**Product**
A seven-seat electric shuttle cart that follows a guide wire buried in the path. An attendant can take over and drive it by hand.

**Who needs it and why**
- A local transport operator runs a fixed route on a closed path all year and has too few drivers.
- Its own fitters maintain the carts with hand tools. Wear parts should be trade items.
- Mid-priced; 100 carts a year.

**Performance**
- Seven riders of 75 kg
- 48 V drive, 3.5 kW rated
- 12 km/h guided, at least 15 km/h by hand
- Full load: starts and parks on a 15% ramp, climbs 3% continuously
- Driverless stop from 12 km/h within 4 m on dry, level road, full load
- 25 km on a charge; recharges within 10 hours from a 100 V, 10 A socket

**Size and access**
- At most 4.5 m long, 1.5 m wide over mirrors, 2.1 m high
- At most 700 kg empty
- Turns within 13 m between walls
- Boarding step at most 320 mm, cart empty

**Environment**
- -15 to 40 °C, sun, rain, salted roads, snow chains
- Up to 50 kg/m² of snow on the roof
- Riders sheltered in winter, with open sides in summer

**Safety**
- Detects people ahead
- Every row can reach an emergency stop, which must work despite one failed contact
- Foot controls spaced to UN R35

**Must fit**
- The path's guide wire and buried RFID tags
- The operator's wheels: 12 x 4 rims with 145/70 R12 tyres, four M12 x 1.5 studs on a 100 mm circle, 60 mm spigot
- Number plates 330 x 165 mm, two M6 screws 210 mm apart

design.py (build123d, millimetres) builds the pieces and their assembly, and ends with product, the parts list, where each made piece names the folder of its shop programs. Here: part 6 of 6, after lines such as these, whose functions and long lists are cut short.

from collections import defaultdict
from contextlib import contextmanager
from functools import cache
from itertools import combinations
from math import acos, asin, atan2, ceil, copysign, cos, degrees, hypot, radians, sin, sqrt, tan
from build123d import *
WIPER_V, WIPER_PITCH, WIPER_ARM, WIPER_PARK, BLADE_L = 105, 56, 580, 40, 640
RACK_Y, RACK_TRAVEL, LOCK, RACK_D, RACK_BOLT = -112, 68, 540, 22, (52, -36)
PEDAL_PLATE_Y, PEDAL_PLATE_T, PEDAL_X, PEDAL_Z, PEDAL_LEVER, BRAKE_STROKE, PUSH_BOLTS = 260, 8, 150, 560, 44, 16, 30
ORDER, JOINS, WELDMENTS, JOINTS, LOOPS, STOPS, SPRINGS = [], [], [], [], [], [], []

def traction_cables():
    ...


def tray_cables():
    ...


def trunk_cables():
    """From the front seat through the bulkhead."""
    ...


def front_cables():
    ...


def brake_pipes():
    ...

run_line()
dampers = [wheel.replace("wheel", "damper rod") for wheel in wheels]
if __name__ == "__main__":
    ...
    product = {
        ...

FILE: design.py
        # 48 V rail: battery, 51.2 V, 100 A steady and 250 A peak, by 35 mm2 through the 250 A fuse beside it and the 300 A contactor to the 275 A inverter.
        #   Precharge relay, 2.5 A, across the contactor: it fills the inverter's capacitors through 22 ohm before the contactor closes.
        #   Traction motor, 85 A rated and 250 A peak: three 25 mm2 phases from the inverter. Its encoder and thermistor: one lead to the inverter.
        #   Holding brake, 1 A: the inverter's brake output. Charger, 15 A, and converter, 13 A: two-core leads to the battery's fused sockets.
        #   In frost the battery's protection first gives the charger's current to its heating film, 5 A, and then runs the film beside the charge as needed.
        # 5 V rail: the inverter's throttle supply, 20 mA, by the accelerator's own lead, which brings its signal back.
        # Mains: inlet on the dashboard, 100 V 10 A, by three cores to the charger and its fuse. The earth core goes on to a bare stud of its own on the frame.
        #   The charger's interlock contact opens while the mains is plugged in: two cores to the computer, which then keeps the contactor open and the holding brake shut.
        # 12 V rail: converter, 50 A, across the backup module, by 10 mm2. The key's second pole switches both on.
        #   60 A outlet, servo driver: steering motor (21 A, 32 A peak, 4 mm2, with its torque and angle sensors) and brake actuator (10 A, 15 A peak, with its stroke sensor).
        #     Its lead from the safety board has four cores: safe torque off, ground, and the CAN pair on which the computer commands both axes.
        #   30 A outlet, fuse box, with a fuse for each lead: wiper (2.5 A, 10 A peak), horn, router, all lamps, sonars and radar.
        #     Its inputs: key switch, selector, column switch, the dashboard's stop button, and the brake switch, which lights the stop lamps.
        #   7.5 A outlet, safety board: 2 A for the stop chain, and 4 A for the computer, which feeds the guide board.
        #   Router: lidar, both cameras, display and both antennas. Guide board: three coils and, fused 1 A, the tag antenna; CAN to computer and inverter.
        # Stop chain A: the key and the first contacts of the three stop buttons carry the current of the contactor's coil, of the precharge relay's, and of the
        #   steering axis's safe torque off input. Chain B: their second contacts carry the coil of the safety board's relay, whose contact lies in chain A.
        #   Either chain cuts traction and steering and closes the holding brake; the brake actuator stays live, to stop the car.
        #   The safety board reads both chains, its relay, the contactor's auxiliary contact, and the brake switch, which ends automatic driving.
        "cables": [*traction_cables(), *tray_cables(), *trunk_cables(), *front_cables(), *brake_pipes()],
        "order": ORDER,
        "show": [
            {"light": True, "seconds": 0.5},
            {"move": {"differential": 180, "wiper": -2 * WIPER_PARK}, "seconds": 1.5},
            {"move": {"differential": 240, **dict.fromkeys(dampers, -15)}, "seconds": 0.4},
            {"move": {"differential": 300, **dict.fromkeys(dampers, -1)}, "seconds": 0.4},
            {"move": {"brake actuator": BRAKE_STROKE, "wiper": 0}, "seconds": 0.7},
            {"move": {"steering": LOCK, **dict.fromkeys(dampers[:2], -8)}, "seconds": 1.3},
            {"move": {"steering": -LOCK / 2, "brake actuator": 0}, "seconds": 1.7}],
        "spec": {"size": [4015, 1340, 1840], "grams": 600000, "volts": 48, "watts": 3500, "mates": [["Hub-1", "PCD 100"]]}}
